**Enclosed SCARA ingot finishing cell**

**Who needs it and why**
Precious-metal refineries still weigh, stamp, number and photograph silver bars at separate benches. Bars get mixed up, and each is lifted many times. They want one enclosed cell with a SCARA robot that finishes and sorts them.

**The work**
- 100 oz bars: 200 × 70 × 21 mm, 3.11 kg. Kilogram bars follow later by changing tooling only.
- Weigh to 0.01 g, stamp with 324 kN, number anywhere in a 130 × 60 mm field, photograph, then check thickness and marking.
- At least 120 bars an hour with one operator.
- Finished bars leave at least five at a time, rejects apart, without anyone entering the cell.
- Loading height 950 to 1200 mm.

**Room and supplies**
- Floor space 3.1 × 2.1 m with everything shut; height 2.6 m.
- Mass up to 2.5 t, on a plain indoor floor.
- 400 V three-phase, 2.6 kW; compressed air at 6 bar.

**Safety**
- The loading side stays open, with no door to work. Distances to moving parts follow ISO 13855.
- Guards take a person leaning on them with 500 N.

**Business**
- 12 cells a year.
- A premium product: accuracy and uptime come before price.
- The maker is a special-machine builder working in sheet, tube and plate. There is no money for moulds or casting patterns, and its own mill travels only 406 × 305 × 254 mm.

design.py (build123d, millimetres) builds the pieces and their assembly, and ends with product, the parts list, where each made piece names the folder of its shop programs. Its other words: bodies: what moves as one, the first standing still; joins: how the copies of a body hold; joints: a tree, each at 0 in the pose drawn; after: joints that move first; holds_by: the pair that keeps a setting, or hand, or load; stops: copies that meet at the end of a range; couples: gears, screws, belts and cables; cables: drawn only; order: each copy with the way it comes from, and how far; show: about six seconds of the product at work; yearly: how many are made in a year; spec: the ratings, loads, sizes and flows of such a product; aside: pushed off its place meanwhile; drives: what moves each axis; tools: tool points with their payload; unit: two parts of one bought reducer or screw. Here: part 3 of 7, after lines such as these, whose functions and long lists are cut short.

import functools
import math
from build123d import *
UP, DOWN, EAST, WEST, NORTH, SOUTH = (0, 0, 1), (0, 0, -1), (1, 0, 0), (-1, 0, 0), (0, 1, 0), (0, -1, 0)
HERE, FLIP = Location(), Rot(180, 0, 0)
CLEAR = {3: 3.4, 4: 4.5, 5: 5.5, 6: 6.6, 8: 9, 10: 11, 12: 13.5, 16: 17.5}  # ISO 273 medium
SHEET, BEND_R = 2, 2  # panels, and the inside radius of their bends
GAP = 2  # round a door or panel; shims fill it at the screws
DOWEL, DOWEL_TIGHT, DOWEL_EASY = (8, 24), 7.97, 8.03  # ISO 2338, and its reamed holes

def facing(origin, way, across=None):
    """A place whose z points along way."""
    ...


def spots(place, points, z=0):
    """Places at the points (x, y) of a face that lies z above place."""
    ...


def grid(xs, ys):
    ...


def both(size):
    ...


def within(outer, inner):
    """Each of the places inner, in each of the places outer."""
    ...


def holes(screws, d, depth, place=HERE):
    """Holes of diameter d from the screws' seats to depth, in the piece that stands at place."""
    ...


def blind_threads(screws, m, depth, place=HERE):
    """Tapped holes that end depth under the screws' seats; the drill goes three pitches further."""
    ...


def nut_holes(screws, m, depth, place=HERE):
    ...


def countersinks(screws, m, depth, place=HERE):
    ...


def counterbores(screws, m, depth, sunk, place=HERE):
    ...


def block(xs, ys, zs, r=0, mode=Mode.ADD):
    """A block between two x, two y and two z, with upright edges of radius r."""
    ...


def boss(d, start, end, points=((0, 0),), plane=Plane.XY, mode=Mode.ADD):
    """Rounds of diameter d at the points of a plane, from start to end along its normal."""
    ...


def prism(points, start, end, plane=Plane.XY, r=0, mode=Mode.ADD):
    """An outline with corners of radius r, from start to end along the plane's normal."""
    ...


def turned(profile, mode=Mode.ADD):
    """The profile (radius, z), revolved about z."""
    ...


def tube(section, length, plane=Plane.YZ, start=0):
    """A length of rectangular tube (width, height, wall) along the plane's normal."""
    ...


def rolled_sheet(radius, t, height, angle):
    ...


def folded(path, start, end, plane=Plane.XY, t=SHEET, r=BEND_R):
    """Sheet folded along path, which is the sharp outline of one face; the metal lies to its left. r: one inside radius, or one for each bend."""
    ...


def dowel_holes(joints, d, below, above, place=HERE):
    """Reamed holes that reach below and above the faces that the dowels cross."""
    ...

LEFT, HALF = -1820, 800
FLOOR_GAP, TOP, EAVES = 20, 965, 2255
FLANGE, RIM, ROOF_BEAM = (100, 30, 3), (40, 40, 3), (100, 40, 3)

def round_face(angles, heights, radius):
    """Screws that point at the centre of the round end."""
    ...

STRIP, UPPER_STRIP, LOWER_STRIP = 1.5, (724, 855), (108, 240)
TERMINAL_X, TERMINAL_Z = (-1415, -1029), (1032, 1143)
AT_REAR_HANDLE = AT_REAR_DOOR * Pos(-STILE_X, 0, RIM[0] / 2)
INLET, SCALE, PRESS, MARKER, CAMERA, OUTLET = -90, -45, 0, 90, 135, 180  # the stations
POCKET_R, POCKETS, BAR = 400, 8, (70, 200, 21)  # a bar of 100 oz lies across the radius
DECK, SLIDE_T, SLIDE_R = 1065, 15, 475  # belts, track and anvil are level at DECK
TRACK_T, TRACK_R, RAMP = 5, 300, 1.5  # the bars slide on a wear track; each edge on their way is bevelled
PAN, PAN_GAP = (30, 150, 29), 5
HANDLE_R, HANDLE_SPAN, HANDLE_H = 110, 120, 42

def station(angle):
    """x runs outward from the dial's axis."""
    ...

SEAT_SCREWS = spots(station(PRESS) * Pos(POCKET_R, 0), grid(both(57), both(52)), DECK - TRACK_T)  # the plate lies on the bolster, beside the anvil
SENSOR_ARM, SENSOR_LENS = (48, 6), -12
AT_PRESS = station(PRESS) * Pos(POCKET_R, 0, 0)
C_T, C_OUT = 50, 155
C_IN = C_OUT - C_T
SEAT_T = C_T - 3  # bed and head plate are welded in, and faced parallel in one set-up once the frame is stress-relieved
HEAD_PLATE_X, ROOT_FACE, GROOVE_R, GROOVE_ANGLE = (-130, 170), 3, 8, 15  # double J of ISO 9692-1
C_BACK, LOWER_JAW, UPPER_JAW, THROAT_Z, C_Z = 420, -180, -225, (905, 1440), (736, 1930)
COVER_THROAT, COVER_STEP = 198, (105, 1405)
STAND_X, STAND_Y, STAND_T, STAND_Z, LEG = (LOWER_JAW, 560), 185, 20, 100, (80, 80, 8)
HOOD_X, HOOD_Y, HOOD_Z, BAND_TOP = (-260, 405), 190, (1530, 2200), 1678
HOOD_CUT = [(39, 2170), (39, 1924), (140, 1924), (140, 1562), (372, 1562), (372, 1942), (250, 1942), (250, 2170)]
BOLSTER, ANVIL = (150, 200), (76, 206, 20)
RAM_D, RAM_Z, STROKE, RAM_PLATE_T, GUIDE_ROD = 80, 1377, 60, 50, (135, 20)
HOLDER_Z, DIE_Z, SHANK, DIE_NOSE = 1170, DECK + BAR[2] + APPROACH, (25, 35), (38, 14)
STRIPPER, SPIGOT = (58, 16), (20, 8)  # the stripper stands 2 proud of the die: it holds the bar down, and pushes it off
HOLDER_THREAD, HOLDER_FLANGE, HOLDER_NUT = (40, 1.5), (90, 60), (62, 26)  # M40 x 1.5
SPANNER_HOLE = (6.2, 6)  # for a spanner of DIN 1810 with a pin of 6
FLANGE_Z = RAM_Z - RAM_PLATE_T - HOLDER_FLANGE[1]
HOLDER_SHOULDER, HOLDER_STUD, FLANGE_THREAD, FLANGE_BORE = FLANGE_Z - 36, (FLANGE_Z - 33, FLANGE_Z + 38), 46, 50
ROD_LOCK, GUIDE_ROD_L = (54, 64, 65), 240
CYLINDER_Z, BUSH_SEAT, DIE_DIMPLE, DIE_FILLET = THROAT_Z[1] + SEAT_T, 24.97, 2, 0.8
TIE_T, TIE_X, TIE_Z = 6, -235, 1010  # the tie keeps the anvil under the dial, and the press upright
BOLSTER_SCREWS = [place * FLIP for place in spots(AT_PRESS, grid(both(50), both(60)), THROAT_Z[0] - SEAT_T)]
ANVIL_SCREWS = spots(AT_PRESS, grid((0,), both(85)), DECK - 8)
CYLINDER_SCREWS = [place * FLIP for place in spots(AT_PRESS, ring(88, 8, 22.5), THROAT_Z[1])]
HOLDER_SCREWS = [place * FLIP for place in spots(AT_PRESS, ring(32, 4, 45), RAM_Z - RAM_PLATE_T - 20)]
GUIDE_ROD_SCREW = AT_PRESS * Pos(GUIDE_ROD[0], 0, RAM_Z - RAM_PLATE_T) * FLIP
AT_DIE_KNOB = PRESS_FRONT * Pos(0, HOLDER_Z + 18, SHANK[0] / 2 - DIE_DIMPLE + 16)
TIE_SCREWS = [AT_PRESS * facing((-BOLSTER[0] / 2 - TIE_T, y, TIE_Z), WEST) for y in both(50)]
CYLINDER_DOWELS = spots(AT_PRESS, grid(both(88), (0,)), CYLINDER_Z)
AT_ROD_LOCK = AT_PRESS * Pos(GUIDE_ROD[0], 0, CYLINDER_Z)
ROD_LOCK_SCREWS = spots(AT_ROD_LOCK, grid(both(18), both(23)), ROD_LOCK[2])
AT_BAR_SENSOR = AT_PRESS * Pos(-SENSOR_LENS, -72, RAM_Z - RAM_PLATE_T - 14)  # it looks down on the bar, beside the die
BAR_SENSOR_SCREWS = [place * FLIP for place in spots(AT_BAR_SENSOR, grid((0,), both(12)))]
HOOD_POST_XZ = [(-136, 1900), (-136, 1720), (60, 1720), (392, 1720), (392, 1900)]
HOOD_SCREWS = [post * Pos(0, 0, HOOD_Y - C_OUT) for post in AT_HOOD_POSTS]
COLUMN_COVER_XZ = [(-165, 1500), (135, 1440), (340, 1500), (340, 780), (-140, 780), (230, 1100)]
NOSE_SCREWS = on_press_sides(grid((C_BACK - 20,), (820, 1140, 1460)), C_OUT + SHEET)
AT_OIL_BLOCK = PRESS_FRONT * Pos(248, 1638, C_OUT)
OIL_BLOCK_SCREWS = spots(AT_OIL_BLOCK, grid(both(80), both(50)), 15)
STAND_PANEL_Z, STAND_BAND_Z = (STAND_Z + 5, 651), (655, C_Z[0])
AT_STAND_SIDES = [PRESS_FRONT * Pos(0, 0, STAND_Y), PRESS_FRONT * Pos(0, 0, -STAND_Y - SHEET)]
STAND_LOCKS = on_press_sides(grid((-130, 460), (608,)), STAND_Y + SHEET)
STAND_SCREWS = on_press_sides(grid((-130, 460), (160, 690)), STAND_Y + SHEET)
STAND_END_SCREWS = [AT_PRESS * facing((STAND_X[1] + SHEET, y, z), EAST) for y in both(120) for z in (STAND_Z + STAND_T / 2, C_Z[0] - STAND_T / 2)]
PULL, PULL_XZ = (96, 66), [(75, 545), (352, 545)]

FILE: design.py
@functools.cache
def make_column_cover():
    (step, low), back, top = COVER_STEP, C_BACK - 40 - GAP, HOOD_Z[0] + 20
    outline = [(LOWER_JAW, C_Z[0] + GAP), (back, C_Z[0] + GAP), (back, top), (UPPER_JAW, top), (UPPER_JAW, THROAT_Z[1]), (step, THROAT_Z[1]), (step, low), (COVER_THROAT, low),
               (COVER_THROAT, THROAT_Z[0]), (LOWER_JAW, THROAT_Z[0])]
    with BuildPart() as cover:
        with BuildSketch() as shape:
            Polygon(*outline, align=None)
            fillet(shape.vertices().sort_by_distance((COVER_THROAT, low))[0], 30)
            with Locations(*COLUMN_COVER_XZ):
                Circle(CLEAR[6] / 2, mode=Mode.SUBTRACT)
        extrude(amount=SHEET)
    return cover.part


def bed_blank():
    with BuildPart() as bed:
        block(both(150), both(C_IN), (THROAT_Z[0] - SEAT_T, THROAT_Z[0] - SEAT_T + C_T))
    return bed.part


def make_press_bed():
    with BuildPart() as bed:
        add(bed_blank())
        split(bisect_by=Plane.XY.offset(THROAT_Z[0]), keep=Keep.BOTTOM)
        holes(BOLSTER_SCREWS, CLEAR[12], SEAT_T, AT_PRESS)
    return bed.part


def head_blank():
    with BuildPart() as plate:
        block(HEAD_PLATE_X, both(C_IN), (THROAT_Z[1], THROAT_Z[1] + C_T))
        boss(RAM_D + 16, THROAT_Z[1], THROAT_Z[1] + C_T, mode=Mode.SUBTRACT)
    return plate.part


def make_head_plate():
    middle = THROAT_Z[1] + SEAT_T / 2
    root = middle + ROOT_FACE / 2
    centre = Vector(C_IN, root + GROOVE_R)
    with BuildPart() as plate:
        add(head_blank())
        with BuildSketch(Plane.YZ.offset(HEAD_PLATE_X[0])):  # the four weld grooves
            with BuildLine():
                CenterArc(centre, GROOVE_R, 180 + GROOVE_ANGLE, 90 - GROOVE_ANGLE)
                mouth = PolarLine(centre + polar(GROOVE_R, 180 + GROOVE_ANGLE), C_T / 2, 90 + GROOVE_ANGLE) @ 1
                Polyline(mouth, (C_IN, mouth.Y), (C_IN, root))
            make_face()
            mirror(about=Plane.XZ.offset(-middle))
            mirror(about=Plane.YZ)
        extrude(amount=HEAD_PLATE_X[1] - HEAD_PLATE_X[0], mode=Mode.SUBTRACT)
        split(bisect_by=Plane.XY.offset(CYLINDER_Z), keep=Keep.BOTTOM)
        holes(CYLINDER_SCREWS, CLEAR[16], SEAT_T, AT_PRESS)
        boss(BUSH_SEAT, THROAT_Z[1], CYLINDER_Z, [(GUIDE_ROD[0], 0)], mode=Mode.SUBTRACT)  # reamed, for the bush
        dowel_holes(CYLINDER_DOWELS, DOWEL_TIGHT, DOWEL[1] / 2 + 2, 0, AT_PRESS)
        blind_threads(ROD_LOCK_SCREWS, 6, ROD_LOCK[2] + 17, AT_PRESS)
    return plate.part


def make_back_plate():
    with BuildPart() as plate:
        block((C_BACK - 20 - C_T, C_BACK - 20), both(C_IN), (C_Z[0] + 80, C_Z[1] - 80))
    return plate.part


def make_bolster():
    with BuildPart() as bolster:
        block(both(BOLSTER[0] / 2), both(BOLSTER[1] / 2), (THROAT_Z[0], DECK - ANVIL[2]))
        blind_threads(BOLSTER_SCREWS, 12, SEAT_T + 28, AT_PRESS)
        blind_threads(ANVIL_SCREWS, 6, 28, AT_PRESS)
        blind_threads(TIE_SCREWS, 10, TIE_T + 17, AT_PRESS)
        blind_threads(SEAT_SCREWS, 8, SLIDE_T + 17, AT_PRESS)
    return bolster.part


def make_tie():
    """Its slots take up what the feet have set."""
    face = -BOLSTER[0] / 2
    with BuildPart() as tie:
        folded([(TIE_X - 25, TOP), (face, TOP), (face, TIE_Z + 25)], -80, 80, Plane.XZ, TIE_T, 8)
        for plane, at, turn in ((Plane.XY.offset(TOP), grid((TIE_X,), both(50)), 0), (Plane.YZ.offset(face - TIE_T), grid(both(50), (TIE_Z,)), 90)):
            with BuildSketch(plane):
                with Locations(*at):
                    SlotOverall(21, CLEAR[10], rotation=turn)
            extrude(amount=TIE_T, mode=Mode.SUBTRACT)
    return tie.part


def make_anvil():
    with BuildPart() as anvil:
        block(both(ANVIL[0] / 2), both(ANVIL[1] / 2), (DECK - ANVIL[2], DECK), 6)
        chamfer(anvil.faces().sort_by(Axis.Z)[-1].edges(), RAMP)
        counterbores(ANVIL_SCREWS, 6, ANVIL[2], 8, AT_PRESS)
    return anvil.part


PISTON_Z, PISTON_T, PRESS_BORE = CYLINDER_Z + 40 + STROKE, 50, 112


def make_press_cylinder():
    """Air over oil: the working bore below, the intensifier above it."""
    z = CYLINDER_Z
    with BuildPart() as cylinder:
        turned([(RAM_D / 2 + 0.05, z), (103, z), (103, z + 36), (72, z + 36), (72, z + 260), (84, z + 260), (84, z + 290), (76, z + 290), (76, z + 660), (84, z + 660), (84, z + 690), (0, z + 690),
                (0, z + 670), (70, z + 670), (70, z + 300), (9.5, z + 300), (9.5, PISTON_Z + PISTON_T), (PRESS_BORE / 2 + 0.05, PISTON_Z + PISTON_T),
                (PRESS_BORE / 2 + 0.05, PISTON_Z - STROKE), (RAM_D / 2 + 0.05, PISTON_Z - STROKE)])
        holes(CYLINDER_SCREWS, 16, SEAT_T + 36, AT_PRESS)
        dowel_holes(CYLINDER_DOWELS, DOWEL_EASY, 0, DOWEL[1] / 2 + 2, AT_PRESS)
    return cylinder.part


def spigot(face, way):
    """From the axis outward; it centres the ram or the holder's flange in the ram plate."""
    r, end = SPIGOT[0] / 2 - 0.02, face + way * SPIGOT[1]
    return [(0, end), (r - 1, end), (r, end - way), (r, face)]


def make_ram():
    with BuildPart() as ram:
        turned([*spigot(RAM_Z, -1), (RAM_D / 2, RAM_Z), (RAM_D / 2, PISTON_Z), (PRESS_BORE / 2, PISTON_Z), (PRESS_BORE / 2, PISTON_Z + PISTON_T), (0, PISTON_Z + PISTON_T)])
        holes(HOLDER_SCREWS, 8, RAM_PLATE_T + 20 + 24, AT_PRESS)
    return ram.part


def make_ram_plate():
    with BuildPart() as plate:
        block((-75, 155), both(100), (RAM_Z - RAM_PLATE_T, RAM_Z), 8)
        holes(HOLDER_SCREWS + [GUIDE_ROD_SCREW], CLEAR[8], RAM_PLATE_T + 20, AT_PRESS)
        boss(SPIGOT[0], RAM_Z - RAM_PLATE_T, RAM_Z, mode=Mode.SUBTRACT)
        blind_threads(BAR_SENSOR_SCREWS, 3, 22, AT_PRESS)
    return plate.part


def make_guide_rod():
    r = GUIDE_ROD[1] / 2
    with BuildPart() as rod:
        turned([(0, 0), (r - 1, 0), (r, 1), (r, GUIDE_ROD_L - 1), (r - 1, GUIDE_ROD_L), (0, GUIDE_ROD_L)])
        blind_threads([FLIP], 8, 22)
    return rod.part


def make_rod_lock():
    """Springs shut it on the guide rod and air opens it, so that the ram stays where it is when the air is dumped."""
    with BuildPart() as lock:
        block(both(ROD_LOCK[0] / 2), both(ROD_LOCK[1] / 2), (0, ROD_LOCK[2]), 4)
        Hole(GUIDE_ROD[1] / 2 + 0.1)
        holes(ROD_LOCK_SCREWS, CLEAR[6], ROD_LOCK[2], AT_ROD_LOCK)
    return lock.part


def flange_blank():
    """Bored to the thread's core."""
    top, r, core = RAM_Z - RAM_PLATE_T, HOLDER_FLANGE[0] / 2, (HOLDER_THREAD[0] - HOLDER_THREAD[1]) / 2
    with BuildPart() as flange:
        turned([(0, FLANGE_Z + FLANGE_BORE), (core, FLANGE_Z + FLANGE_BORE), (core, FLANGE_Z + 1.5), (core + 1.5, FLANGE_Z), (r - 1, FLANGE_Z), (r, FLANGE_Z + 1), (r, top), *spigot(top, 1)[::-1]])
    return flange.part


def make_holder_flange():
    with BuildPart() as flange:
        add(flange_blank())
        boss(HOLDER_THREAD[0], FLANGE_Z, FLANGE_Z + FLANGE_THREAD, mode=Mode.SUBTRACT)
        counterbores(HOLDER_SCREWS, 8, 20, HOLDER_FLANGE[1], AT_PRESS)
    return flange.part

def holder_blank():
    r, top = HOLDER_THREAD[0] / 2, HOLDER_STUD[1]
    with BuildPart() as holder:
        turned([(0, HOLDER_Z + SHANK[1] + 4), (SHANK[0] / 2, HOLDER_Z + SHANK[1] + 4), (SHANK[0] / 2, HOLDER_Z + 1), (SHANK[0] / 2 + 1, HOLDER_Z), (24, HOLDER_Z), (25, HOLDER_Z + 1),
                (25, HOLDER_SHOULDER - 1), (24, HOLDER_SHOULDER), (r, HOLDER_SHOULDER), (r, top - 1.5), (r - 1.5, top), (0, top)])
    return holder.part


def make_die_holder():
    with BuildPart() as holder:
        add(holder_blank())
        holes([AT_DIE_KNOB], 8, 18, AT_PRESS)
        holes([facing((25, 0, HOLDER_SHOULDER - 9), EAST)], CLEAR[8], 50)  # for a tommy bar
    return holder.part


def holder_nut_blank():
    """Bored to the thread's core; z = 0 is the face that bears on the flange."""
    r, height, core = HOLDER_NUT[0] / 2, HOLDER_NUT[1], (HOLDER_THREAD[0] - HOLDER_THREAD[1]) / 2
    with BuildPart() as nut:
        turned([(core + 1, 0), (r - 0.5, 0), (r, 0.5), (r, height - 1), (r - 1, height), (core + 1, height), (core, height - 1), (core, 1)])
    return nut.part


def make_holder_nut():
    d, height = HOLDER_NUT
    with BuildPart() as nut:
        add(holder_nut_blank())
        Hole(HOLDER_THREAD[0] / 2)
        holes(round_face(range(0, 360, 90), (height / 2,), d / 2), *SPANNER_HOLE)
    return nut.part


def die_blank():
    """The lathe leaves stock on the shank for the wheel."""
    r, stock, nose, collar = SHANK[0] / 2 - 0.02, 0.15, DIE_NOSE[0] / 2, DIE_Z + DIE_NOSE[1]
    with BuildPart() as die:
        turned([(0, DIE_Z), (nose - 0.5, DIE_Z), (nose, DIE_Z + 0.5), (nose, collar), (STRIPPER[0] / 2, collar), (STRIPPER[0] / 2, HOLDER_Z), (r + stock, HOLDER_Z), (r + stock, HOLDER_Z + SHANK[1] - 1 - stock), (r - 1, HOLDER_Z + SHANK[1]), (0, HOLDER_Z + SHANK[1])])
        for z in (collar, HOLDER_Z):
            fillet(die.edges().filter_by(GeomType.CIRCLE).filter_by_position(Axis.Z, z - 0.1, z + 0.1).sort_by(SortBy.RADIUS)[0], DIE_FILLET)
    return die.part


def make_die():
    """Its face is left blank for the customer's mark; the knob's tip enters the shank, and clocks it."""
    with BuildPart() as die:
        add(die_blank())
        turned([(r, z) for r, zs in ((SHANK[0] / 2 - 0.02, (HOLDER_Z + SHANK[1], HOLDER_Z + DIE_FILLET)), (SHANK[0], (HOLDER_Z + DIE_FILLET, HOLDER_Z + SHANK[1]))) for z in zs], Mode.SUBTRACT)  # ground
        holes([AT_DIE_KNOB], 8.5, 16, AT_PRESS)
    return die.part


@functools.cache
def make_bar_sensor():
    with BuildPart() as sensor:
        block((-16, 6), both(17), (0, 14), 2)
        holes(BAR_SENSOR_SCREWS, CLEAR[3], 14, AT_BAR_SENSOR)
        boss(6, 0, 1, [(SENSOR_LENS, 0)], mode=Mode.SUBTRACT)  # lens
    return sensor.part


@functools.cache
def make_hex_standoff(m, flats, length, stud, depth):
    with BuildPart() as standoff:
        with BuildSketch():
            RegularPolygon(flats / 2, 6, major_radius=False)
        extrude(amount=length)
        boss(m, -stud, 0)
        boss(m, length - depth, length, mode=Mode.SUBTRACT)
    return standoff.part


def make_hood_side(front):
    with BuildPart() as side:
        block((HOOD_X[0] + SHEET + 1, HOOD_X[1]), HOOD_Z, (0, SHEET))
        with Locations(*HOOD_POST_XZ):
            Hole(CLEAR[8] / 2)
        if front:
            prism(HOOD_CUT, 0, SHEET, r=15, mode=Mode.SUBTRACT)
    return side.part


def make_hood_end():
    with BuildPart() as end:
        block((HOOD_X[0], HOOD_X[0] + SHEET), both(HOOD_Y), HOOD_Z)
        holes(HOOD_SCREWS[10:], CLEAR[8], SHEET, AT_PRESS)
    return end.part


def make_half_round(radius, t, heights):
    with BuildPart() as shell:
        rolled_sheet(radius, t, heights[1] - heights[0], 180)
    return shell.part


AT_HOOD_NOSE = AT_PRESS * Pos(HOOD_X[1], 0, HOOD_Z[0]) * Rot(0, 0, -90)


def make_band(front):
    with BuildPart() as band:
        block((HOOD_X[0], HOOD_X[1] - 1), (HOOD_Z[0], BAND_TOP), (0, STRIP))
        if front:
            prism(HOOD_CUT, 0, STRIP, r=15, mode=Mode.SUBTRACT)
    return band.part


def make_column_nose():
    """A half round with two straight laps on the C plates."""
    with BuildPart() as nose:
        with BuildSketch(Plane.XY.offset(C_Z[0] + GAP)):
            with Locations((C_BACK - 200, 0)):
                SlotCenterToCenter(400, 2 * (C_OUT + SHEET))
                SlotCenterToCenter(400, 2 * C_OUT, mode=Mode.SUBTRACT)
            split(bisect_by=Plane.YZ.offset(C_BACK - 40))
        extrude(amount=HOOD_Z[0] + 20 - C_Z[0])
        holes(NOSE_SCREWS, CLEAR[6], SHEET, AT_PRESS)
    return nose.part


def make_oil_block():
    """Valve block with the oil reservoir, the riser and the stroke valve."""
    with BuildPart() as unit:
        block(both(96), both(66), (0, 58), 4)
        boss(54, -66, -275, [(40, 30)], Plane.XZ)
        boss(44, -66, -100, [(-32, 30)], Plane.XZ)
        boss(30, -100, -505, [(-32, 30)], Plane.XZ)
        boss(76, -320, -425, [(-108, 36)], Plane.XZ)
        boss(48, -425, -458, [(-100, 36)], Plane.XZ)
        boss(56, -108, -40, [(385, 34)], Plane.YZ)
        counterbores(OIL_BLOCK_SCREWS, 6, 15, 43, AT_OIL_BLOCK)
    return unit.part


@functools.cache
def make_stand_panel():
    with BuildPart() as panel:
        block(STAND_X, STAND_PANEL_Z, (0, SHEET), 3)
        holes(STAND_LOCKS[:2] + STAND_SCREWS[:4], CLEAR[6], SHEET, AT_STAND_SIDES[0])
        with BuildSketch():
            with Locations(*PULL_XZ):
                RectangleRounded(*PULL, 6)
        extrude(amount=SHEET, mode=Mode.SUBTRACT)
    return panel.part


@functools.cache
def make_stand_band():
    with BuildPart() as band:
        block(STAND_X, STAND_BAND_Z, (0, SHEET), 3)
        holes(STAND_SCREWS[:4], CLEAR[6], SHEET, AT_STAND_SIDES[0])
    return band.part


def make_stand_end():
    with BuildPart() as end:
        block((STAND_X[1], STAND_X[1] + SHEET), both(STAND_Y), (STAND_Z - 2, C_Z[0] + 1))
        holes(STAND_END_SCREWS, CLEAR[6], SHEET, AT_PRESS)
    return end.part


@functools.cache
def make_pull():
    with BuildPart() as pull:
        block(both(PULL[0] / 2 + 10), both(PULL[1] / 2 + 10), (0, 3), 8)
        block(both(PULL[0] / 2), both(PULL[1] / 2), (-22, 0), 6)
        barb = [(PULL[0] / 2, -7), (PULL[0] / 2 + 0.6, -SHEET - 0.1)]
        prism(barb + [(-x, z) for x, z in barb[::-1]], -12, 12, Plane.XZ)
        block(both(PULL[0] / 2 - 3), both(PULL[1] / 2 - 12), (-20, 3), 4, Mode.SUBTRACT)
    return pull.part


# ---------------------------------------------------------------- scale, on a pedestal of its own

AT_SCALE = station(SCALE)
PEDESTAL_X, PEDESTAL_Y, PEDESTAL_Z, PEDESTAL_SEAM, PEDESTAL_T, PEDESTAL_FOOT_T = (427, 763), 130, (80, 868), 670, 8, 40
HEAD_X, HEAD_TOP = 535, 1100
SCALE_FEET = grid((722,), both(95)) + grid((452,), both(50))
SCALE_EARTH = AT_SCALE * Pos(450, 100, PEDESTAL_Z[1])
SCALE_FRONT, SCALE_REAR = AT_SCALE * facing((PEDESTAL_X[1], 0, 0), EAST, NORTH), AT_SCALE * facing((PEDESTAL_X[0], 0, 0), WEST, SOUTH)
AT_PEDESTAL_SIDES = [AT_SCALE * Pos(sum(PEDESTAL_X) / 2, 0, 0) * Rot(0, 0, a) for a in (0, 180)]
PEDESTAL_SCREW_XZ = grid(both(102), (150, 380, 610, 710, 830))
PEDESTAL_SCREWS = spots(SCALE_FRONT, PEDESTAL_SCREW_XZ, SHEET) + spots(SCALE_REAR, PEDESTAL_SCREW_XZ, SHEET)
HEAD_SCREWS = spots(SCALE_FRONT, grid(both(75), (897, 925)), SHEET)
AT_LIFT, LIFT, LIFT_STROKE = AT_SCALE * Pos(POCKET_R + 80, 0, PEDESTAL_Z[1]), (90, 110, 62), 25  # the pan lifts the bar clear of the dial
LIFT_SCREWS = [place * FLIP for place in spots(AT_LIFT, grid(both(32), both(42)), -PEDESTAL_T)]
AT_CELL, CELL = AT_LIFT * Pos(0, 0, LIFT[2] + 12), (110, 70, 60)
CELL_SCREWS = spots(AT_CELL, grid(both(30), both(45)), 8)
SCALE_ARM_Z, SCALE_ARM_T = PEDESTAL_Z[1] + LIFT[2] + 12 + CELL[2], 8
SCALE_ARM_SCREWS = spots(AT_CELL, grid(both(20), (0,)), CELL[2] + SCALE_ARM_T)
PAN_SCREWS = [place * FLIP for place in spots(AT_SCALE, grid((POCKET_R,), both(18)), SCALE_ARM_Z)]
PAN_Z = DECK - 1 - PAN[2]
PAN_POST = PAN_Z - SCALE_ARM_Z - SCALE_ARM_T
# Two pins on the pedestal stand free in the eyes of a stay on the worktop: no shock passes, and a lean or a kick ends there before the pan has crossed its gap.
STAY_T, STAY_PIN, STAY_PLAY, STAY_XY = 8, (20, 115), 2, grid((495,), both(98))
AT_STAY_PINS = spots(AT_SCALE, STAY_XY, PEDESTAL_Z[1])
STAY_PIN_SCREWS = [pin * Pos(0, 0, -PEDESTAL_T) * FLIP for pin in AT_STAY_PINS]
STAY_SCREWS = spots(AT_SCALE, [(230, -20), (230, -100), (335, -100)], TOP + STAY_T)


@functools.cache
def make_pedestal_side():
    half = (PEDESTAL_X[1] - PEDESTAL_X[0]) / 2
    with BuildPart() as side:
        folded([(half, PEDESTAL_Y - 42), (half, PEDESTAL_Y), (-half, PEDESTAL_Y), (-half, PEDESTAL_Y - 42)], PEDESTAL_Z[0] + PEDESTAL_FOOT_T, PEDESTAL_Z[1] - PEDESTAL_T, t=3, r=3)
        nut_holes(PEDESTAL_SCREWS, 5, 8, AT_PEDESTAL_SIDES[0])
    return side.part


def make_pedestal_foot():
    with BuildPart() as plate:
        block(PEDESTAL_X, both(PEDESTAL_Y), (PEDESTAL_Z[0], PEDESTAL_Z[0] + PEDESTAL_FOOT_T), 6)
        boss(12, PEDESTAL_Z[0], PEDESTAL_Z[0] + PEDESTAL_FOOT_T, SCALE_FEET, mode=Mode.SUBTRACT)  # M12
    return plate.part


def make_pedestal_top():
    with BuildPart() as plate:
        block(PEDESTAL_X, both(PEDESTAL_Y), (PEDESTAL_Z[1] - PEDESTAL_T, PEDESTAL_Z[1]), 6)
        holes(LIFT_SCREWS, CLEAR[6], PEDESTAL_T, AT_SCALE)
        holes([SCALE_EARTH], 6, PEDESTAL_T, AT_SCALE)
        holes(STAY_PIN_SCREWS, CLEAR[8], PEDESTAL_T, AT_SCALE)
    return plate.part


def make_stay():
    """A fork that goes round the weigh cell."""
    (x, y), eye = STAY_XY[1], 22
    half = [(350, y - eye), (x + eye, y - eye), (x + eye, y + eye)]
    with BuildPart() as stay:
        prism([*half, (280, y + eye), (210, 0), (210, -y - eye), *[(u, -v) for u, v in half[::-1]]], TOP, TOP + STAY_T, r=10)
        boss(STAY_PIN[0] + 2 * STAY_PLAY, TOP, TOP + STAY_T, STAY_XY, mode=Mode.SUBTRACT)
        holes(STAY_SCREWS, CLEAR[8], STAY_T, AT_SCALE)
    return stay.part


@functools.cache
def make_stay_pin():
    r, length = STAY_PIN[0] / 2, STAY_PIN[1]
    with BuildPart() as pin:
        turned([(0, 0), (r - 0.5, 0), (r, 0.5), (r, length - 2), (r - 2, length), (0, length)])
        blind_threads([FLIP], 8, 20)
    return pin.part


def make_pedestal_cover(heights, wall):
    with BuildPart() as cover:
        block(both(PEDESTAL_Y - 1), heights, (0, SHEET), 2)
        holes(PEDESTAL_SCREWS, CLEAR[5], SHEET, wall)
        if heights[1] < PEDESTAL_SEAM:
            block(both(17), (110, 140), (0, SHEET), 2, Mode.SUBTRACT)
    return cover.part


def make_head_bracket():
    with BuildPart() as bracket:
        folded([(PEDESTAL_X[1] - 40, PEDESTAL_Z[1]), (PEDESTAL_X[1], PEDESTAL_Z[1]), (PEDESTAL_X[1], 940)], -95, 95, Plane.XZ, 3, 3)
        nut_holes(HEAD_SCREWS, 5, 8, AT_SCALE)
    return bracket.part


def make_scale_cover():
    front = PEDESTAL_X[1] + SHEET
    with BuildPart() as cover:
        folded([(front, PEDESTAL_Z[1] + 4), (front, HEAD_TOP), (HEAD_X, HEAD_TOP)], SHEET - PEDESTAL_Y, PEDESTAL_Y - SHEET, Plane.XZ)
        holes(HEAD_SCREWS, CLEAR[5], SHEET, AT_SCALE)
        holes(spots(SCALE_FRONT, grid(both(21), (1066,)), SHEET), 22, SHEET, AT_SCALE)
    return cover.part


@functools.cache
def make_scale_cheek():
    with BuildPart() as cheek:
        prism([(x, z) for z, xs in ((PEDESTAL_Z[1] + 4, (HEAD_X, PEDESTAL_X[1] + SHEET)), (HEAD_TOP, (PEDESTAL_X[1] + SHEET, HEAD_X))) for x in xs], 0, SHEET, Plane.XZ, BEND_R + SHEET)
    return cheek.part


def make_name_plate():
    with BuildPart() as plate:
        block(both(52), both(32), (0, 1), 5)
    return plate.part


def make_lift():
    with BuildPart() as lift:
        block(both(LIFT[0] / 2), both(LIFT[1] / 2), (0, LIFT[2]), 4)
        turned([(0, 20), (16.05, 20), (16.05, 30 + LIFT_STROKE), (6.05, 30 + LIFT_STROKE), (6.05, LIFT[2]), (0, LIFT[2])], Mode.SUBTRACT)
        boss(12.1, 10, LIFT[2], grid((0,), both(36)), mode=Mode.SUBTRACT)
        holes(LIFT_SCREWS, 6, PEDESTAL_T + 20, AT_LIFT)
    return lift.part


def make_lift_table():
    with BuildPart() as table:
        block(both(LIFT[0] / 2), both(LIFT[1] / 2), (LIFT[2] + 1, LIFT[2] + 12), 4)
        turned([(0, 20), (16, 20), (16, 30), (6, 30), (6, LIFT[2] + 1), (0, LIFT[2] + 1)])
        boss(12, 14, LIFT[2] + 1, grid((0,), both(36)))
        holes(CELL_SCREWS, 5, 19, AT_LIFT)
    return table.part


def make_weigh_cell():
    with BuildPart() as cell:
        block(both(CELL[0] / 2), both(55), (0, 8), 4)
        block(both(CELL[0] / 2), both(CELL[1] / 2), (8, CELL[2] - 10), 6)
        boss(56, CELL[2] - 10, CELL[2])
        holes(CELL_SCREWS, CLEAR[5], 8, AT_CELL)
        holes(SCALE_ARM_SCREWS, 5, SCALE_ARM_T + 12, AT_CELL)
    return cell.part


def make_scale_arm():
    with BuildPart() as arm:
        block((POCKET_R - PAN[0] / 2, POCKET_R + 115), both(30), (SCALE_ARM_Z, SCALE_ARM_Z + SCALE_ARM_T), 6)
        holes(SCALE_ARM_SCREWS + PAN_SCREWS, CLEAR[5], SCALE_ARM_T, AT_SCALE)
    return arm.part


def make_pan():
    with BuildPart() as pan:
        block((POCKET_R - PAN[0] / 2, POCKET_R + PAN[0] / 2), both(PAN[1] / 2), (PAN_Z, PAN_Z + PAN[2]), 6)
        blind_threads(PAN_SCREWS, 5, SCALE_ARM_T + PAN_POST + 14, AT_SCALE)
    return pan.part


# ---------------------------------------------------------------- dot marker

AT_MARKER = station(MARKER)
MARKER_COLUMN, MARKER_X, MARKER_TOP, FOOT_T = (80, 160, 6), 630, 1640, 12
AT_MARKER_COLUMN = AT_MARKER * Pos(MARKER_X, 0, TOP + FOOT_T)
MARKER_SCREWS = spots(AT_MARKER, grid((MARKER_X - 40, MARKER_X + 40), both(108)), TOP + FOOT_T)
# A screw slide: stroke, width, height to the carriage's face, thread.
Z_SLIDE, Y_SLIDE, X_SLIDE, END_BLOCK = (180, 80, 44, 6), (100, 50, 30, 4), (150, 50, 30, 4), 14
TIP_Z, STYLUS_STROKE, SOLENOID_H, CROSS_PLATE_T, BRACKET_T = 1251, 4, 100, 8, 5
CARRIAGE_Z = 1365
AT_Z_SLIDE = AT_MARKER * facing((MARKER_X - MARKER_COLUMN[0] / 2, 0, CARRIAGE_Z - Z_SLIDE[0] / 2), WEST, UP)
AT_Z_CARRIAGE = AT_Z_SLIDE * Pos(Z_SLIDE[0] / 2, 0, 0)
AT_SOLENOID = AT_MARKER * facing((POCKET_R, 0, TIP_Z + SOLENOID_H), DOWN, EAST)
AT_X_SLIDE = AT_MARKER * facing((POCKET_R, 0, TIP_Z + SOLENOID_H + X_SLIDE[2]), DOWN, SOUTH)
AT_Y_SLIDE = AT_MARKER * facing((POCKET_R, 0, TIP_Z + SOLENOID_H + X_SLIDE[2] + CROSS_PLATE_T + Y_SLIDE[2]), DOWN, EAST)
HEAD_Z = TIP_Z + SOLENOID_H + X_SLIDE[2] + CROSS_PLATE_T + Y_SLIDE[2] + BRACKET_T
MARKER_COVER_X, MARKER_COVER_Y, MARKER_COVER_Z = (292, 540), 160, 1320


def slide_screws(place, slide):
    return spots(place, grid(both((slide[0] + slide[1] + END_BLOCK) / 2), both(slide[1] / 2 - 8)), slide[2] - 12)


def carriage_screws(place, slide, grip):
    return spots(place, grid(both(slide[1] / 2 - 8), both(slide[1] / 2 - 8)), slide[2] + grip)


Z_SLIDE_SCREWS, Y_SLIDE_SCREWS, X_SLIDE_SCREWS = slide_screws(AT_Z_SLIDE, Z_SLIDE), slide_screws(AT_Y_SLIDE, Y_SLIDE), slide_screws(AT_X_SLIDE, X_SLIDE)
HEAD_BRACKET_SCREWS, CROSS_PLATE_SCREWS, SOLENOID_SCREWS = carriage_screws(AT_Z_CARRIAGE, Z_SLIDE, BRACKET_T), carriage_screws(AT_Y_SLIDE, Y_SLIDE, CROSS_PLATE_T), carriage_screws(AT_X_SLIDE, X_SLIDE, 6)
MARKER_COVER_SCREWS = spots(AT_MARKER, grid((340, 490), both(38)), HEAD_Z + SHEET)
MARKER_FACE_SCREWS = [AT_MARKER * facing((MARKER_COVER_X[0] + 20, side * MARKER_COVER_Y, z), (0, side, 0)) for side in (-1, 1) for z in (1340, 1400)]


def make_marker_foot():
    with BuildPart() as foot:
        block((MARKER_X - 60, MARKER_X + 60), both(128), (TOP, TOP + FOOT_T), 10)
        holes(MARKER_SCREWS, CLEAR[8], FOOT_T, AT_MARKER)
        holes([AT_MARKER_COLUMN], 50, FOOT_T, AT_MARKER)
    return foot.part


def make_marker_column():
    with BuildPart() as column:
        tube(MARKER_COLUMN, MARKER_TOP - TOP - FOOT_T, Plane.XY)
        holes(Z_SLIDE_SCREWS, 6, Z_SLIDE[2], AT_MARKER_COLUMN)
    return column.part


@functools.cache
def make_slide(slide):
    """Screw slide with its stepper; x is the travel, z = 0 the mounting face."""
    stroke, w, h, m = slide
    inside, motor = (stroke + w) / 2, h - 2
    with BuildPart() as base:
        block(both(inside + END_BLOCK), both(w / 2), (0, h - 4))
        block(both(inside), both(w / 2), (5, h), mode=Mode.SUBTRACT)
        prism([(-6, 5), (6, 5), (9, 10), (-9, 10)], -inside, inside, Plane.YZ)  # rail
        boss(6, -inside, inside, [(0, 17)], Plane.YZ)  # lead screw
        block((inside + END_BLOCK, inside + END_BLOCK + 1.4 * motor), both(motor / 2), (0, motor), 3)
        counterbores(slide_screws(HERE, slide), m, h, 8)
    return base.part


@functools.cache
def make_carriage(slide):
    _, w, h, m = slide
    with BuildPart() as carriage:
        block(both(w / 2), both(w / 2), (5.5, h))
        prism([(-6.05, 5), (6.05, 5), (9.08, 10.05), (-9.08, 10.05)], -w / 2, w / 2, Plane.YZ, mode=Mode.SUBTRACT)
        boss(6.1, -w / 2, w / 2, [(0, 17)], Plane.YZ, Mode.SUBTRACT)
        holes(carriage_screws(HERE, slide, 0), m, 14)
    return carriage.part


def make_marker_bracket():
    back = MARKER_X - MARKER_COLUMN[0] / 2 - Z_SLIDE[2]
    with BuildPart() as bracket:
        folded([(back, CARRIAGE_Z - 45), (back, HEAD_Z), (MARKER_COVER_X[0] + 8, HEAD_Z)], -50, 50, Plane.XZ, BRACKET_T, BRACKET_T)
        holes(HEAD_BRACKET_SCREWS, CLEAR[6], BRACKET_T, AT_MARKER)
        holes(Y_SLIDE_SCREWS, 4, Y_SLIDE[2], AT_MARKER)
        holes(MARKER_COVER_SCREWS, 5, 10, AT_MARKER)
    return bracket.part


def make_cross_plate():
    with BuildPart() as plate:
        block(both((X_SLIDE[0] + X_SLIDE[1]) / 2 + END_BLOCK + 2), both(27), (-CROSS_PLATE_T, 0), 3)
        countersinks(CROSS_PLATE_SCREWS, 4, CROSS_PLATE_T, AT_X_SLIDE)
        holes(X_SLIDE_SCREWS, 4, X_SLIDE[2], AT_X_SLIDE)
    return plate.part


def make_solenoid():
    with BuildPart() as solenoid:
        block(both(23), both(23), (0, 6), 4)
        turned([(0, 6), (17, 6), (17, 52), (8, 62), (8, 80), (2.05, 80), (2.05, 40 + STYLUS_STROKE), (6.05, 40 + STYLUS_STROKE), (6.05, 16), (0, 16)])
        holes(SOLENOID_SCREWS, CLEAR[4], 6, AT_SOLENOID)
    return solenoid.part


def make_stylus():
    with BuildPart() as stylus:
        turned([(0, 16), (6, 16), (6, 40), (2, 40), (2, SOLENOID_H - 2), (0.2, SOLENOID_H), (0, SOLENOID_H)])
    return stylus.part


def make_marker_cover():
    top = HEAD_Z + SHEET
    with BuildPart() as cover:
        folded([(MARKER_COVER_Y, MARKER_COVER_Z), (MARKER_COVER_Y, top), (-MARKER_COVER_Y, top), (-MARKER_COVER_Y, MARKER_COVER_Z)], *MARKER_COVER_X, Plane.YZ)
        holes(MARKER_COVER_SCREWS + MARKER_FACE_SCREWS, CLEAR[5], SHEET, AT_MARKER)
    return cover.part


def make_marker_face():
    x, y = MARKER_COVER_X[0], MARKER_COVER_Y - SHEET
    with BuildPart() as face:
        folded([(x + 32, y), (x, y), (x, -y), (x + 32, -y)], MARKER_COVER_Z, HEAD_Z - 8)
        nut_holes(MARKER_FACE_SCREWS, 5, 6, AT_MARKER)
    return face.part


# The marker's controller, in the apron.
AT_TERMINAL = Pos(sum(TERMINAL_X) / 2, -HALF, TERMINAL_Z[0])
TERMINAL_W, TERMINAL_H, TERMINAL_D = TERMINAL_X[1] - TERMINAL_X[0], TERMINAL_Z[1] - TERMINAL_Z[0], 245
SHELF_SCREWS = spots(AT_TERMINAL, grid(both(135), (130, 200)), TOP - TERMINAL_Z[0] + SHEET)
TERMINAL_SCREWS = [place * FLIP for place in spots(AT_TERMINAL, grid(both(80), (130, 200)), -SHEET)]


def make_shelf():
    low = TOP - TERMINAL_Z[0]
    with BuildPart() as shelf:
        folded([(150, low + SHEET), (115, low + SHEET), (115, 0), (-115, 0), (-115, low + SHEET), (-150, low + SHEET)], -220, -110, Plane.XZ)
        holes(SHELF_SCREWS, CLEAR[6], SHEET, AT_TERMINAL)
        holes(TERMINAL_SCREWS, CLEAR[5], SHEET, AT_TERMINAL)
    return shelf.part


def make_terminal():
    with BuildPart() as case:
        block(both(TERMINAL_W / 2), (-14, TERMINAL_D), (0, TERMINAL_H), 3)
        holes(TERMINAL_SCREWS, 5, 12, AT_TERMINAL)
    return case.part


def make_keyboard():
    slope = Plane((0, -62, 60), x_dir=EAST, z_dir=(0, -84, 52))
    with BuildPart() as keyboard:
        prism([(-14, 4), (-14, 102), (-36, 102), (-88, 18), (-80, 4)], 8 - TERMINAL_W / 2, TERMINAL_W / 2 - 8, Plane.YZ, 3)
        with BuildSketch(slope):
            with Locations((-118, 0)):
                RectangleRounded(92, 66, 4)  # display
            with Locations((54, 0)):
                RectangleRounded(224, 74, 4)  # keys
        extrude(amount=-2, mode=Mode.SUBTRACT)
        with BuildSketch(slope.offset(-2)):
            with Locations((54, 0)):
                with GridLocations(18, 17, 12, 4):
                    Rectangle(14, 13)
        extrude(amount=1.5)
    return keyboard.part


# ---------------------------------------------------------------- camera tower, check box, nests and pallet drawer

AT_TOWER = station(CAMERA)
TOWER_X, TOWER_Y, TOWER_TOP, TOWER_FOOT_T = (530, 690), 140, 1680, 6
SNOUT_X, SNOUT_Y, SNOUT_Z = 340, 95, (1112, 1572)
AT_TOWER_PORT = AT_TOWER * Pos(610, 0, TOP + TOWER_FOOT_T)
TOWER_SCREWS = spots(AT_TOWER, grid((565, 655), both(100)), TOP + TOWER_FOOT_T)
TOWER_BACK_SCREWS = [AT_TOWER * facing((TOWER_X[1] - 18, side * TOWER_Y, z), (0, side, 0)) for side in (-1, 1) for z in (1030, 1620)]
TOWER_DOWELS = spots(AT_TOWER, grid((sum(TOWER_X) / 2,), both(100)), TOP)
SNOUT_SCREWS = [AT_TOWER * facing((SNOUT_X + 18, side * SNOUT_Y, z), (0, side, 0)) for side in (-1, 1) for z in (1160, 1520)]
AT_SNOUT_SIDES = spots(AT_TOWER, [(0, SNOUT_Y), (0, SHEET - SNOUT_Y)])
LID_FROM, LID_TO = (SNOUT_X, SNOUT_Z[1]), (TOWER_X[0], TOWER_TOP - 4)
LID_ANGLE = math.degrees(math.atan2(LID_TO[1] - LID_FROM[1], LID_TO[0] - LID_FROM[0]))
BOX_X, BOX_Y, BOX_Z, BOX_R = (-1700, -1380), (352, 728), (TOP + RIM[1], 1315), 24
BOX_WINDOW = [(400, 1138), (372, 1205), (392, 1275), (690, 1275), (690, 1138)]
AT_BOX_RAILS = [Pos(x, BOX_Y[0] - 32, TOP + RIM[1] / 2) * Rot(0, 0, 90) for x in (BOX_X[0] + 25, BOX_X[1] - 25)]
BOX_RAIL_SCREWS = within(AT_BOX_RAILS, spots(HERE, grid((70, 320), (0,)), RIM[2] - RIM[1] / 2))
BOX_SCREWS = within(AT_BOX_RAILS, spots(HERE, grid((15, BOX_Y[1] - BOX_Y[0] + 49), (0,)), RIM[1] / 2 + SHEET))
# A camera bracket: x points away from its wall, and its arm lies on z = 0.
CAMERA_REACH = TOWER_X[0] - POCKET_R
AT_CAMERA_BRACKET = AT_TOWER * Pos(TOWER_X[0], 0, 1440) * Rot(0, 0, 180)
BOX_CAMERA, BOX_TILT = (-1595, 470, 1268), 37  # it looks out and down on the marked face of the bar in the rear nest
BOX_DOWN = polar(1, BOX_TILT - 90)
CAMERA_BRACKET_SCREWS = [AT_CAMERA_BRACKET * facing((-SHEET, y, 32), WEST) for y in both(18)] + spots(Pos(BOX_CAMERA[0], 405, BOX_Z[1]), grid(both(18), (0,)))
AT_CAMERAS = [AT_CAMERA_BRACKET * Pos(CAMERA_REACH, 0, 0), facing(BOX_CAMERA, (0, *polar(1, BOX_TILT)), (0, *BOX_DOWN))]
CAMERA_SCREWS = within(AT_CAMERAS, spots(HERE, grid((0,), both(15)), 3))
NEST, NEST_Z, NEST_T, FENCE_T = (126, 110), (1100, 1050), 10, 12
AT_NESTS = [Pos(-1384, -66, NEST_Z[0]), Pos(BOX_CAMERA[0], 205, NEST_Z[1]) * Rot(0, 0, 90)]  # under the thickness sensor, and before the check box
NEST_SCREWS = within(AT_NESTS, spots(HERE, grid(both(50), both(42))))
AT_NEST_LEGS = [Pos(screw.position.X, screw.position.Y, TOP) for screw in NEST_SCREWS]
AT_FENCES = within(AT_NESTS, [Rot(0, 0, a) for a in (0, 180)])
FENCE_SCREWS = within(AT_FENCES, spots(HERE, grid(both(22), (46,)), FENCE_T))
AT_GAUGE, GAUGE_H = Pos(-1426, 30, TOP), 248
GAUGE_SCREWS = spots(AT_GAUGE, grid(both(16), (38,)), 5)
AT_GAUGE_SENSOR = AT_GAUGE * Pos(0, -96, GAUGE_H - 5)
GAUGE_SENSOR_SCREWS = spots(AT_GAUGE_SENSOR, grid(both(14), (0,)), 5)
# Finished bars and rejects leave on lift-off pallets
LANE_Y, DRAWER_X, DRAWER_OUT, DRAWER_T, PALLET_Z = -273, (LEFT - SHEET, -815), 750, 3, 1035
CHANNEL_W, RUNNER, RUNNER_Z, END_PLATE = 140, (1000, 53, 19), 997, (240, 50)
DRAWER_W = CHANNEL_W + 2 * (RUNNER[2] + DRAWER_T)
AT_LANE = Pos(0, LANE_Y, 0)
AT_RUNNERS = [AT_LANE * facing((DRAWER_X[1], side * CHANNEL_W / 2, RUNNER_Z), (0, side, 0), WEST) for side in (-1, 1)]
RUNNER_HOLES = grid((60, 500, 940), (0,))
RUNNER_SCREWS = [place * FLIP for place in within(AT_RUNNERS, spots(HERE, RUNNER_HOLES, -DRAWER_T))]
DRAWER_SCREWS = within(AT_RUNNERS, spots(HERE, RUNNER_HOLES, RUNNER[2] + DRAWER_T))
CHANNEL_SCREWS = spots(AT_LANE, grid((-1580, -1230, -920), both(45)), TOP + DRAWER_T)
AT_DRAWER_HANDLE = AT_LANE * facing((DRAWER_X[0] - DRAWER_T, 0, PALLET_Z + END_PLATE[1] / 2), WEST, UP)
DRAWER_HANDLE_SCREWS = [AT_DRAWER_HANDLE * Pos(0, y, -DRAWER_T) * FLIP for y in both(HANDLE_SPAN / 2)]
REAR_HANDLE_SCREWS = [AT_REAR_HANDLE * Pos(0, y, -RIM[2]) * FLIP for y in both(HANDLE_SPAN / 2)]
# A guard lock each for the drawer and the rear door: a spring holds its bolt in the key's tongue, and the controller draws it only once all drives stand. x is the key's way in.
GUARD_SWITCH, GUARD_KEY, KEY_GRIP = (36, 60, 50), (24, 30, 58), 14
TONGUE, TONGUE_Z, BOLT_D, BOLT_X, BOLT_STROKE, BOLT_ARMATURE = (26, 18, 4), 36, 8, 16, 10, (14, 16, 24)
KEY_TOP = PALLET_Z - DRAWER_T - TOP
AT_GUARD_SWITCHES = [AT_LANE * Pos(DRAWER_X[1], 0, TOP), facing((AT_REAR_HANDLE.position.X, HALF - RIM[0] - GUARD_KEY[0], TOP), UP, SOUTH)]
GUARD_SWITCH_SCREWS = within(AT_GUARD_SWITCHES, spots(HERE, grid((GUARD_SWITCH[0] / 2,), both(23)), GUARD_SWITCH[2]))
GUARD_KEY_SCREWS = spots(AT_GUARD_SWITCHES[0], grid((-GUARD_KEY[0] / 2,), both(9)), KEY_TOP + DRAWER_T)
DOOR_KEY_SCREWS = [AT_GUARD_SWITCHES[1] * facing((KEY_GRIP - GUARD_KEY[0], 0, TONGUE_Z + z), EAST) for z in both(15)]
PALLET, PALLET_POCKET, PALLET_PITCH, PALLET_PIN = (214, 234, 20), 10, 76, 50
# The last pallet takes the rejects. It lies across the lane, so that the quill stands north of its bars, well clear of the shoulder and of the side pane.
AT_PALLETS = [AT_LANE * Pos(x, 0, PALLET_Z) * Rot(0, 0, turn) for x, turn in ((-1190, 0), (-1410, 0), (-1640, 90))]
PALLET_XY = grid((0,), (PALLET_PITCH, 0, -PALLET_PITCH))
PALLET_PINS = within(AT_PALLETS, spots(HERE, grid(both(PALLET_PIN), (0,))))


def make_tower_foot():
    with BuildPart() as foot:
        block(TOWER_X, both(TOWER_Y), (TOP, TOP + TOWER_FOOT_T), 4)
        holes(TOWER_SCREWS, CLEAR[8], TOWER_FOOT_T, AT_TOWER)
        holes([AT_TOWER_PORT], 50, TOWER_FOOT_T, AT_TOWER)
        dowel_holes(TOWER_DOWELS, DOWEL_EASY, 0, TOWER_FOOT_T, AT_TOWER)
    return foot.part


def make_tower():
    with BuildPart() as tower:
        folded([(TOWER_X[1], TOWER_Y), (TOWER_X[0], TOWER_Y), (TOWER_X[0], -TOWER_Y), (TOWER_X[1], -TOWER_Y)], TOP + TOWER_FOOT_T, TOWER_TOP - SHEET)
        holes(TOWER_BACK_SCREWS + CAMERA_BRACKET_SCREWS[:2], CLEAR[5], SHEET, AT_TOWER)
        holes([facing((TOWER_X[0], 0, 1400), WEST)], 30, SHEET)
        with BuildSketch(Plane.YZ.offset(TOWER_X[0])):  # vents
            with Locations(*grid(both(118), (1130, 1350, 1580))):
                SlotOverall(40, 9, rotation=90)
        extrude(amount=SHEET, mode=Mode.SUBTRACT)
    return tower.part


def make_tower_top():
    with BuildPart() as top:
        block(TOWER_X, both(TOWER_Y), (TOWER_TOP - SHEET, TOWER_TOP), 4)
    return top.part


def make_tower_back():
    x, y = TOWER_X[1], TOWER_Y - SHEET
    with BuildPart() as back:
        folded([(x - 32, -y), (x, -y), (x, y), (x - 32, y)], TOP + TOWER_FOOT_T + 12, TOWER_TOP - 6)
        nut_holes(TOWER_BACK_SCREWS, 5, 6, AT_TOWER)
    return back.part


@functools.cache
def make_snout_side():
    with BuildPart() as side:
        prism([(SNOUT_X, SNOUT_Z[0]), (TOWER_X[0], SNOUT_Z[0]), LID_TO, LID_FROM], 0, SHEET, Plane.XZ)
        holes(SNOUT_SCREWS[2:], CLEAR[5], SHEET, AT_SNOUT_SIDES[0])
    return side.part


def make_snout_front():
    """It unscrews, for the camera to be wiped, focused, plugged in or changed while the tower stays."""
    x, y = SNOUT_X, SNOUT_Y - SHEET
    with BuildPart() as front:
        folded([(x + 32, y), (x, y), (x, -y), (x + 32, -y)], SNOUT_Z[0], SNOUT_Z[1] - 1)
        nut_holes(SNOUT_SCREWS, 5, 6, AT_TOWER)
    return front.part


def make_snout_lid():
    with BuildPart() as lid:
        block((0, math.dist(LID_FROM, LID_TO) - 1), both(SNOUT_Y), (0, SHEET), 1)
    return lid.part


def make_camera_bracket():
    with BuildPart() as bracket:
        folded([(0, 48), (0, 0), (CAMERA_REACH + 25, 0)], -30, 30, Plane.XZ, 3, 3)
        nut_holes(CAMERA_BRACKET_SCREWS[:2], 5, 6, AT_CAMERA_BRACKET)
        holes(CAMERA_SCREWS[:2], CLEAR[4], 3, AT_CAMERA_BRACKET)
    return bracket.part


def make_box_bracket():
    (x, y, z), under = BOX_CAMERA, BOX_Z[1] - SHEET - 3
    with BuildPart() as bracket:
        folded([(388, under), (y + (under - z) * BOX_DOWN[0] / BOX_DOWN[1], under), (y + 25 * BOX_DOWN[0], z + 25 * BOX_DOWN[1])], x - 30, x + 30, Plane.YZ, 3, 3)
        nut_holes(CAMERA_BRACKET_SCREWS[2:], 5, 6)
        holes(CAMERA_SCREWS[2:], CLEAR[4], 3)
    return bracket.part

@functools.cache
def make_camera():
    with BuildPart() as camera:
        block(both(25), both(25), (-55, 0), 4)
        turned([(0, -55), (18, -55), (18, -80), (45, -80), (45, -98), (26, -98), (20, -88), (0, -88)])  # lens and ring light
        holes(CAMERA_SCREWS[:2], 4, 12, AT_CAMERAS[0])
    return camera.part


@functools.cache
def make_box_rail():
    with BuildPart() as rail:
        tube(RIM, BOX_Y[1] - BOX_Y[0] + 64)
        counterbores(BOX_RAIL_SCREWS, 6, RIM[2], RIM[1], AT_BOX_RAILS[0])
        nut_holes(BOX_SCREWS, 5, 8, AT_BOX_RAILS[0])
    return rail.part


def make_box_hood():
    (y0, y1), low = BOX_Y, BOX_Z[0] + SHEET
    with BuildPart() as hood:
        folded([(y1 + 28, low), (y1, low), (y1, BOX_Z[1]), (y0, BOX_Z[1]), (y0, low), (y0 - 28, low)], *BOX_X, Plane.YZ, r=(BEND_R, BOX_R, BOX_R, BEND_R))
        holes(BOX_SCREWS + CAMERA_BRACKET_SCREWS[2:], CLEAR[5], SHEET)
        with BuildSketch(Plane.XZ.offset(-y0)):  # the camera's opening
            with Locations((BOX_CAMERA[0], 1180)):
                RectangleRounded(130, 130, 10)
        extrude(amount=-SHEET, mode=Mode.SUBTRACT)
    return hood.part


def make_box_side(window):
    with BuildPart() as side:
        with BuildSketch(Plane.YZ) as shape:
            with Locations((sum(BOX_Y) / 2, sum(BOX_Z) / 2)):
                Rectangle(BOX_Y[1] - BOX_Y[0] - 2 * SHEET, BOX_Z[1] - BOX_Z[0] - 2 * SHEET)
            fillet(shape.vertices().group_by(Axis.Y)[-1], BOX_R)
        extrude(amount=SHEET)
        if window:
            prism(BOX_WINDOW, 0, SHEET, Plane.YZ, 10, Mode.SUBTRACT)
    return side.part


@functools.cache
def make_nest_leg(height):
    length = height - NEST_T - TOP
    with BuildPart() as leg:
        turned([(0, 0), (7.5, 0), (8, 0.5), (8, length - 0.5), (7.5, length), (0, length)])
        blind_threads([FLIP], 6, 14)  # M6
        blind_threads([Pos(0, 0, length)], 6, 22)
    return leg.part


@functools.cache
def make_nest():
    with BuildPart() as nest:
        block(both(NEST[0] / 2), both(NEST[1] / 2), (-NEST_T, 0), 6)
        countersinks(NEST_SCREWS[:4], 6, NEST_T, AT_NESTS[0])
        holes(FENCE_SCREWS[:4], 5, FENCE_T + NEST_T, AT_NESTS[0])
    return nest.part


@functools.cache
def make_fence():
    """Two of them centre a bar, which the robot slides in lengthwise."""
    near = BAR[0] / 2 + 0.5
    with BuildPart() as fence:
        prism([(-38, near + 6), (-28, near), (28, near), (38, near + 6), (38, NEST[1] / 2), (-38, NEST[1] / 2)], 0, FENCE_T)
        holes(FENCE_SCREWS[:2], CLEAR[5], FENCE_T, AT_FENCES[0])
    return fence.part


def make_gauge_post():
    with BuildPart() as post:
        folded([(56, 5), (5, 5), (5, GAUGE_H), (-120, GAUGE_H)], -30, 30, Plane.YZ, 5, 8)
        holes(GAUGE_SCREWS, CLEAR[6], 5, AT_GAUGE)
        holes(GAUGE_SENSOR_SCREWS, CLEAR[4], 5, AT_GAUGE)
    return post.part


def make_gauge_sensor():
    with BuildPart() as sensor:
        block(both(22), both(20), (-18, 0), 3)
        boss(26, -20, -18)
        holes(GAUGE_SENSOR_SCREWS, 4, 14, AT_GAUGE_SENSOR)
    return sensor.part


def make_channel():
    y, top = CHANNEL_W / 2, RUNNER_Z + RUNNER[1] / 2
    with BuildPart() as channel:
        folded([(-y, top), (-y, TOP), (y, TOP), (y, top)], DRAWER_X[1] - RUNNER[0], DRAWER_X[1], Plane.YZ, DRAWER_T, DRAWER_T)
        holes(CHANNEL_SCREWS, CLEAR[6], DRAWER_T, AT_LANE)
        holes(RUNNER_SCREWS, CLEAR[5], DRAWER_T, AT_LANE)
    return channel.part


def runner_section(play):
    half = [(19 + play, 6.5 - 10 * play), (22 + play, 11), (19 + play, 15.5), (19 + play, RUNNER[2])]
    return half + [(-y, z) for y, z in half[::-1]]


@functools.cache
def make_runner(moving):
    """Ball slide; x is the way out, and a lug in the fixed rail stops the moving one at both ends."""
    length, h, t = RUNNER
    with BuildPart() as rail:
        if moving:
            prism(runner_section(0), 0, length, Plane.YZ)
            block((10, DRAWER_OUT + 20), both(6), (0, 9.5), mode=Mode.SUBTRACT)
            holes(DRAWER_SCREWS[:3], 5, DRAWER_T + 8, AT_RUNNERS[0])
        else:
            block((0, length), both(h / 2), (0, t - 3))
            prism(runner_section(0.05), 0, length, Plane.YZ, mode=Mode.SUBTRACT)
            block((DRAWER_OUT + 10, DRAWER_OUT + 20), both(5), (6, 9))
            holes(RUNNER_SCREWS[:3], 5, DRAWER_T + 6, AT_RUNNERS[0])
    return rail.part


def make_drawer():
    y, low = DRAWER_W / 2, TOP + 8
    with BuildPart() as drawer:
        folded([(y, low), (y, PALLET_Z), (-y, PALLET_Z), (-y, low)], *DRAWER_X, Plane.YZ, DRAWER_T, DRAWER_T)
        holes(DRAWER_SCREWS + GUARD_KEY_SCREWS, CLEAR[5], DRAWER_T, AT_LANE)
        nut_holes(PALLET_PINS, 6, DRAWER_T, AT_LANE)
    return drawer.part


def drawer_outline(gap):
    half = [(DRAWER_W / 2 + gap, TOP + 8 - gap), (DRAWER_W / 2 + gap, PALLET_Z - gap), (END_PLATE[0] / 2 + gap, PALLET_Z - gap), (END_PLATE[0] / 2 + gap, PALLET_Z + END_PLATE[1] + gap)]
    return half + [(-y, z) for y, z in half[::-1]]


def make_drawer_front():
    with BuildPart() as front:
        prism(drawer_outline(0), DRAWER_X[0] - DRAWER_T, DRAWER_X[0], Plane.YZ, 2)
        holes(DRAWER_HANDLE_SCREWS, CLEAR[6], DRAWER_T, AT_LANE)
    return front.part
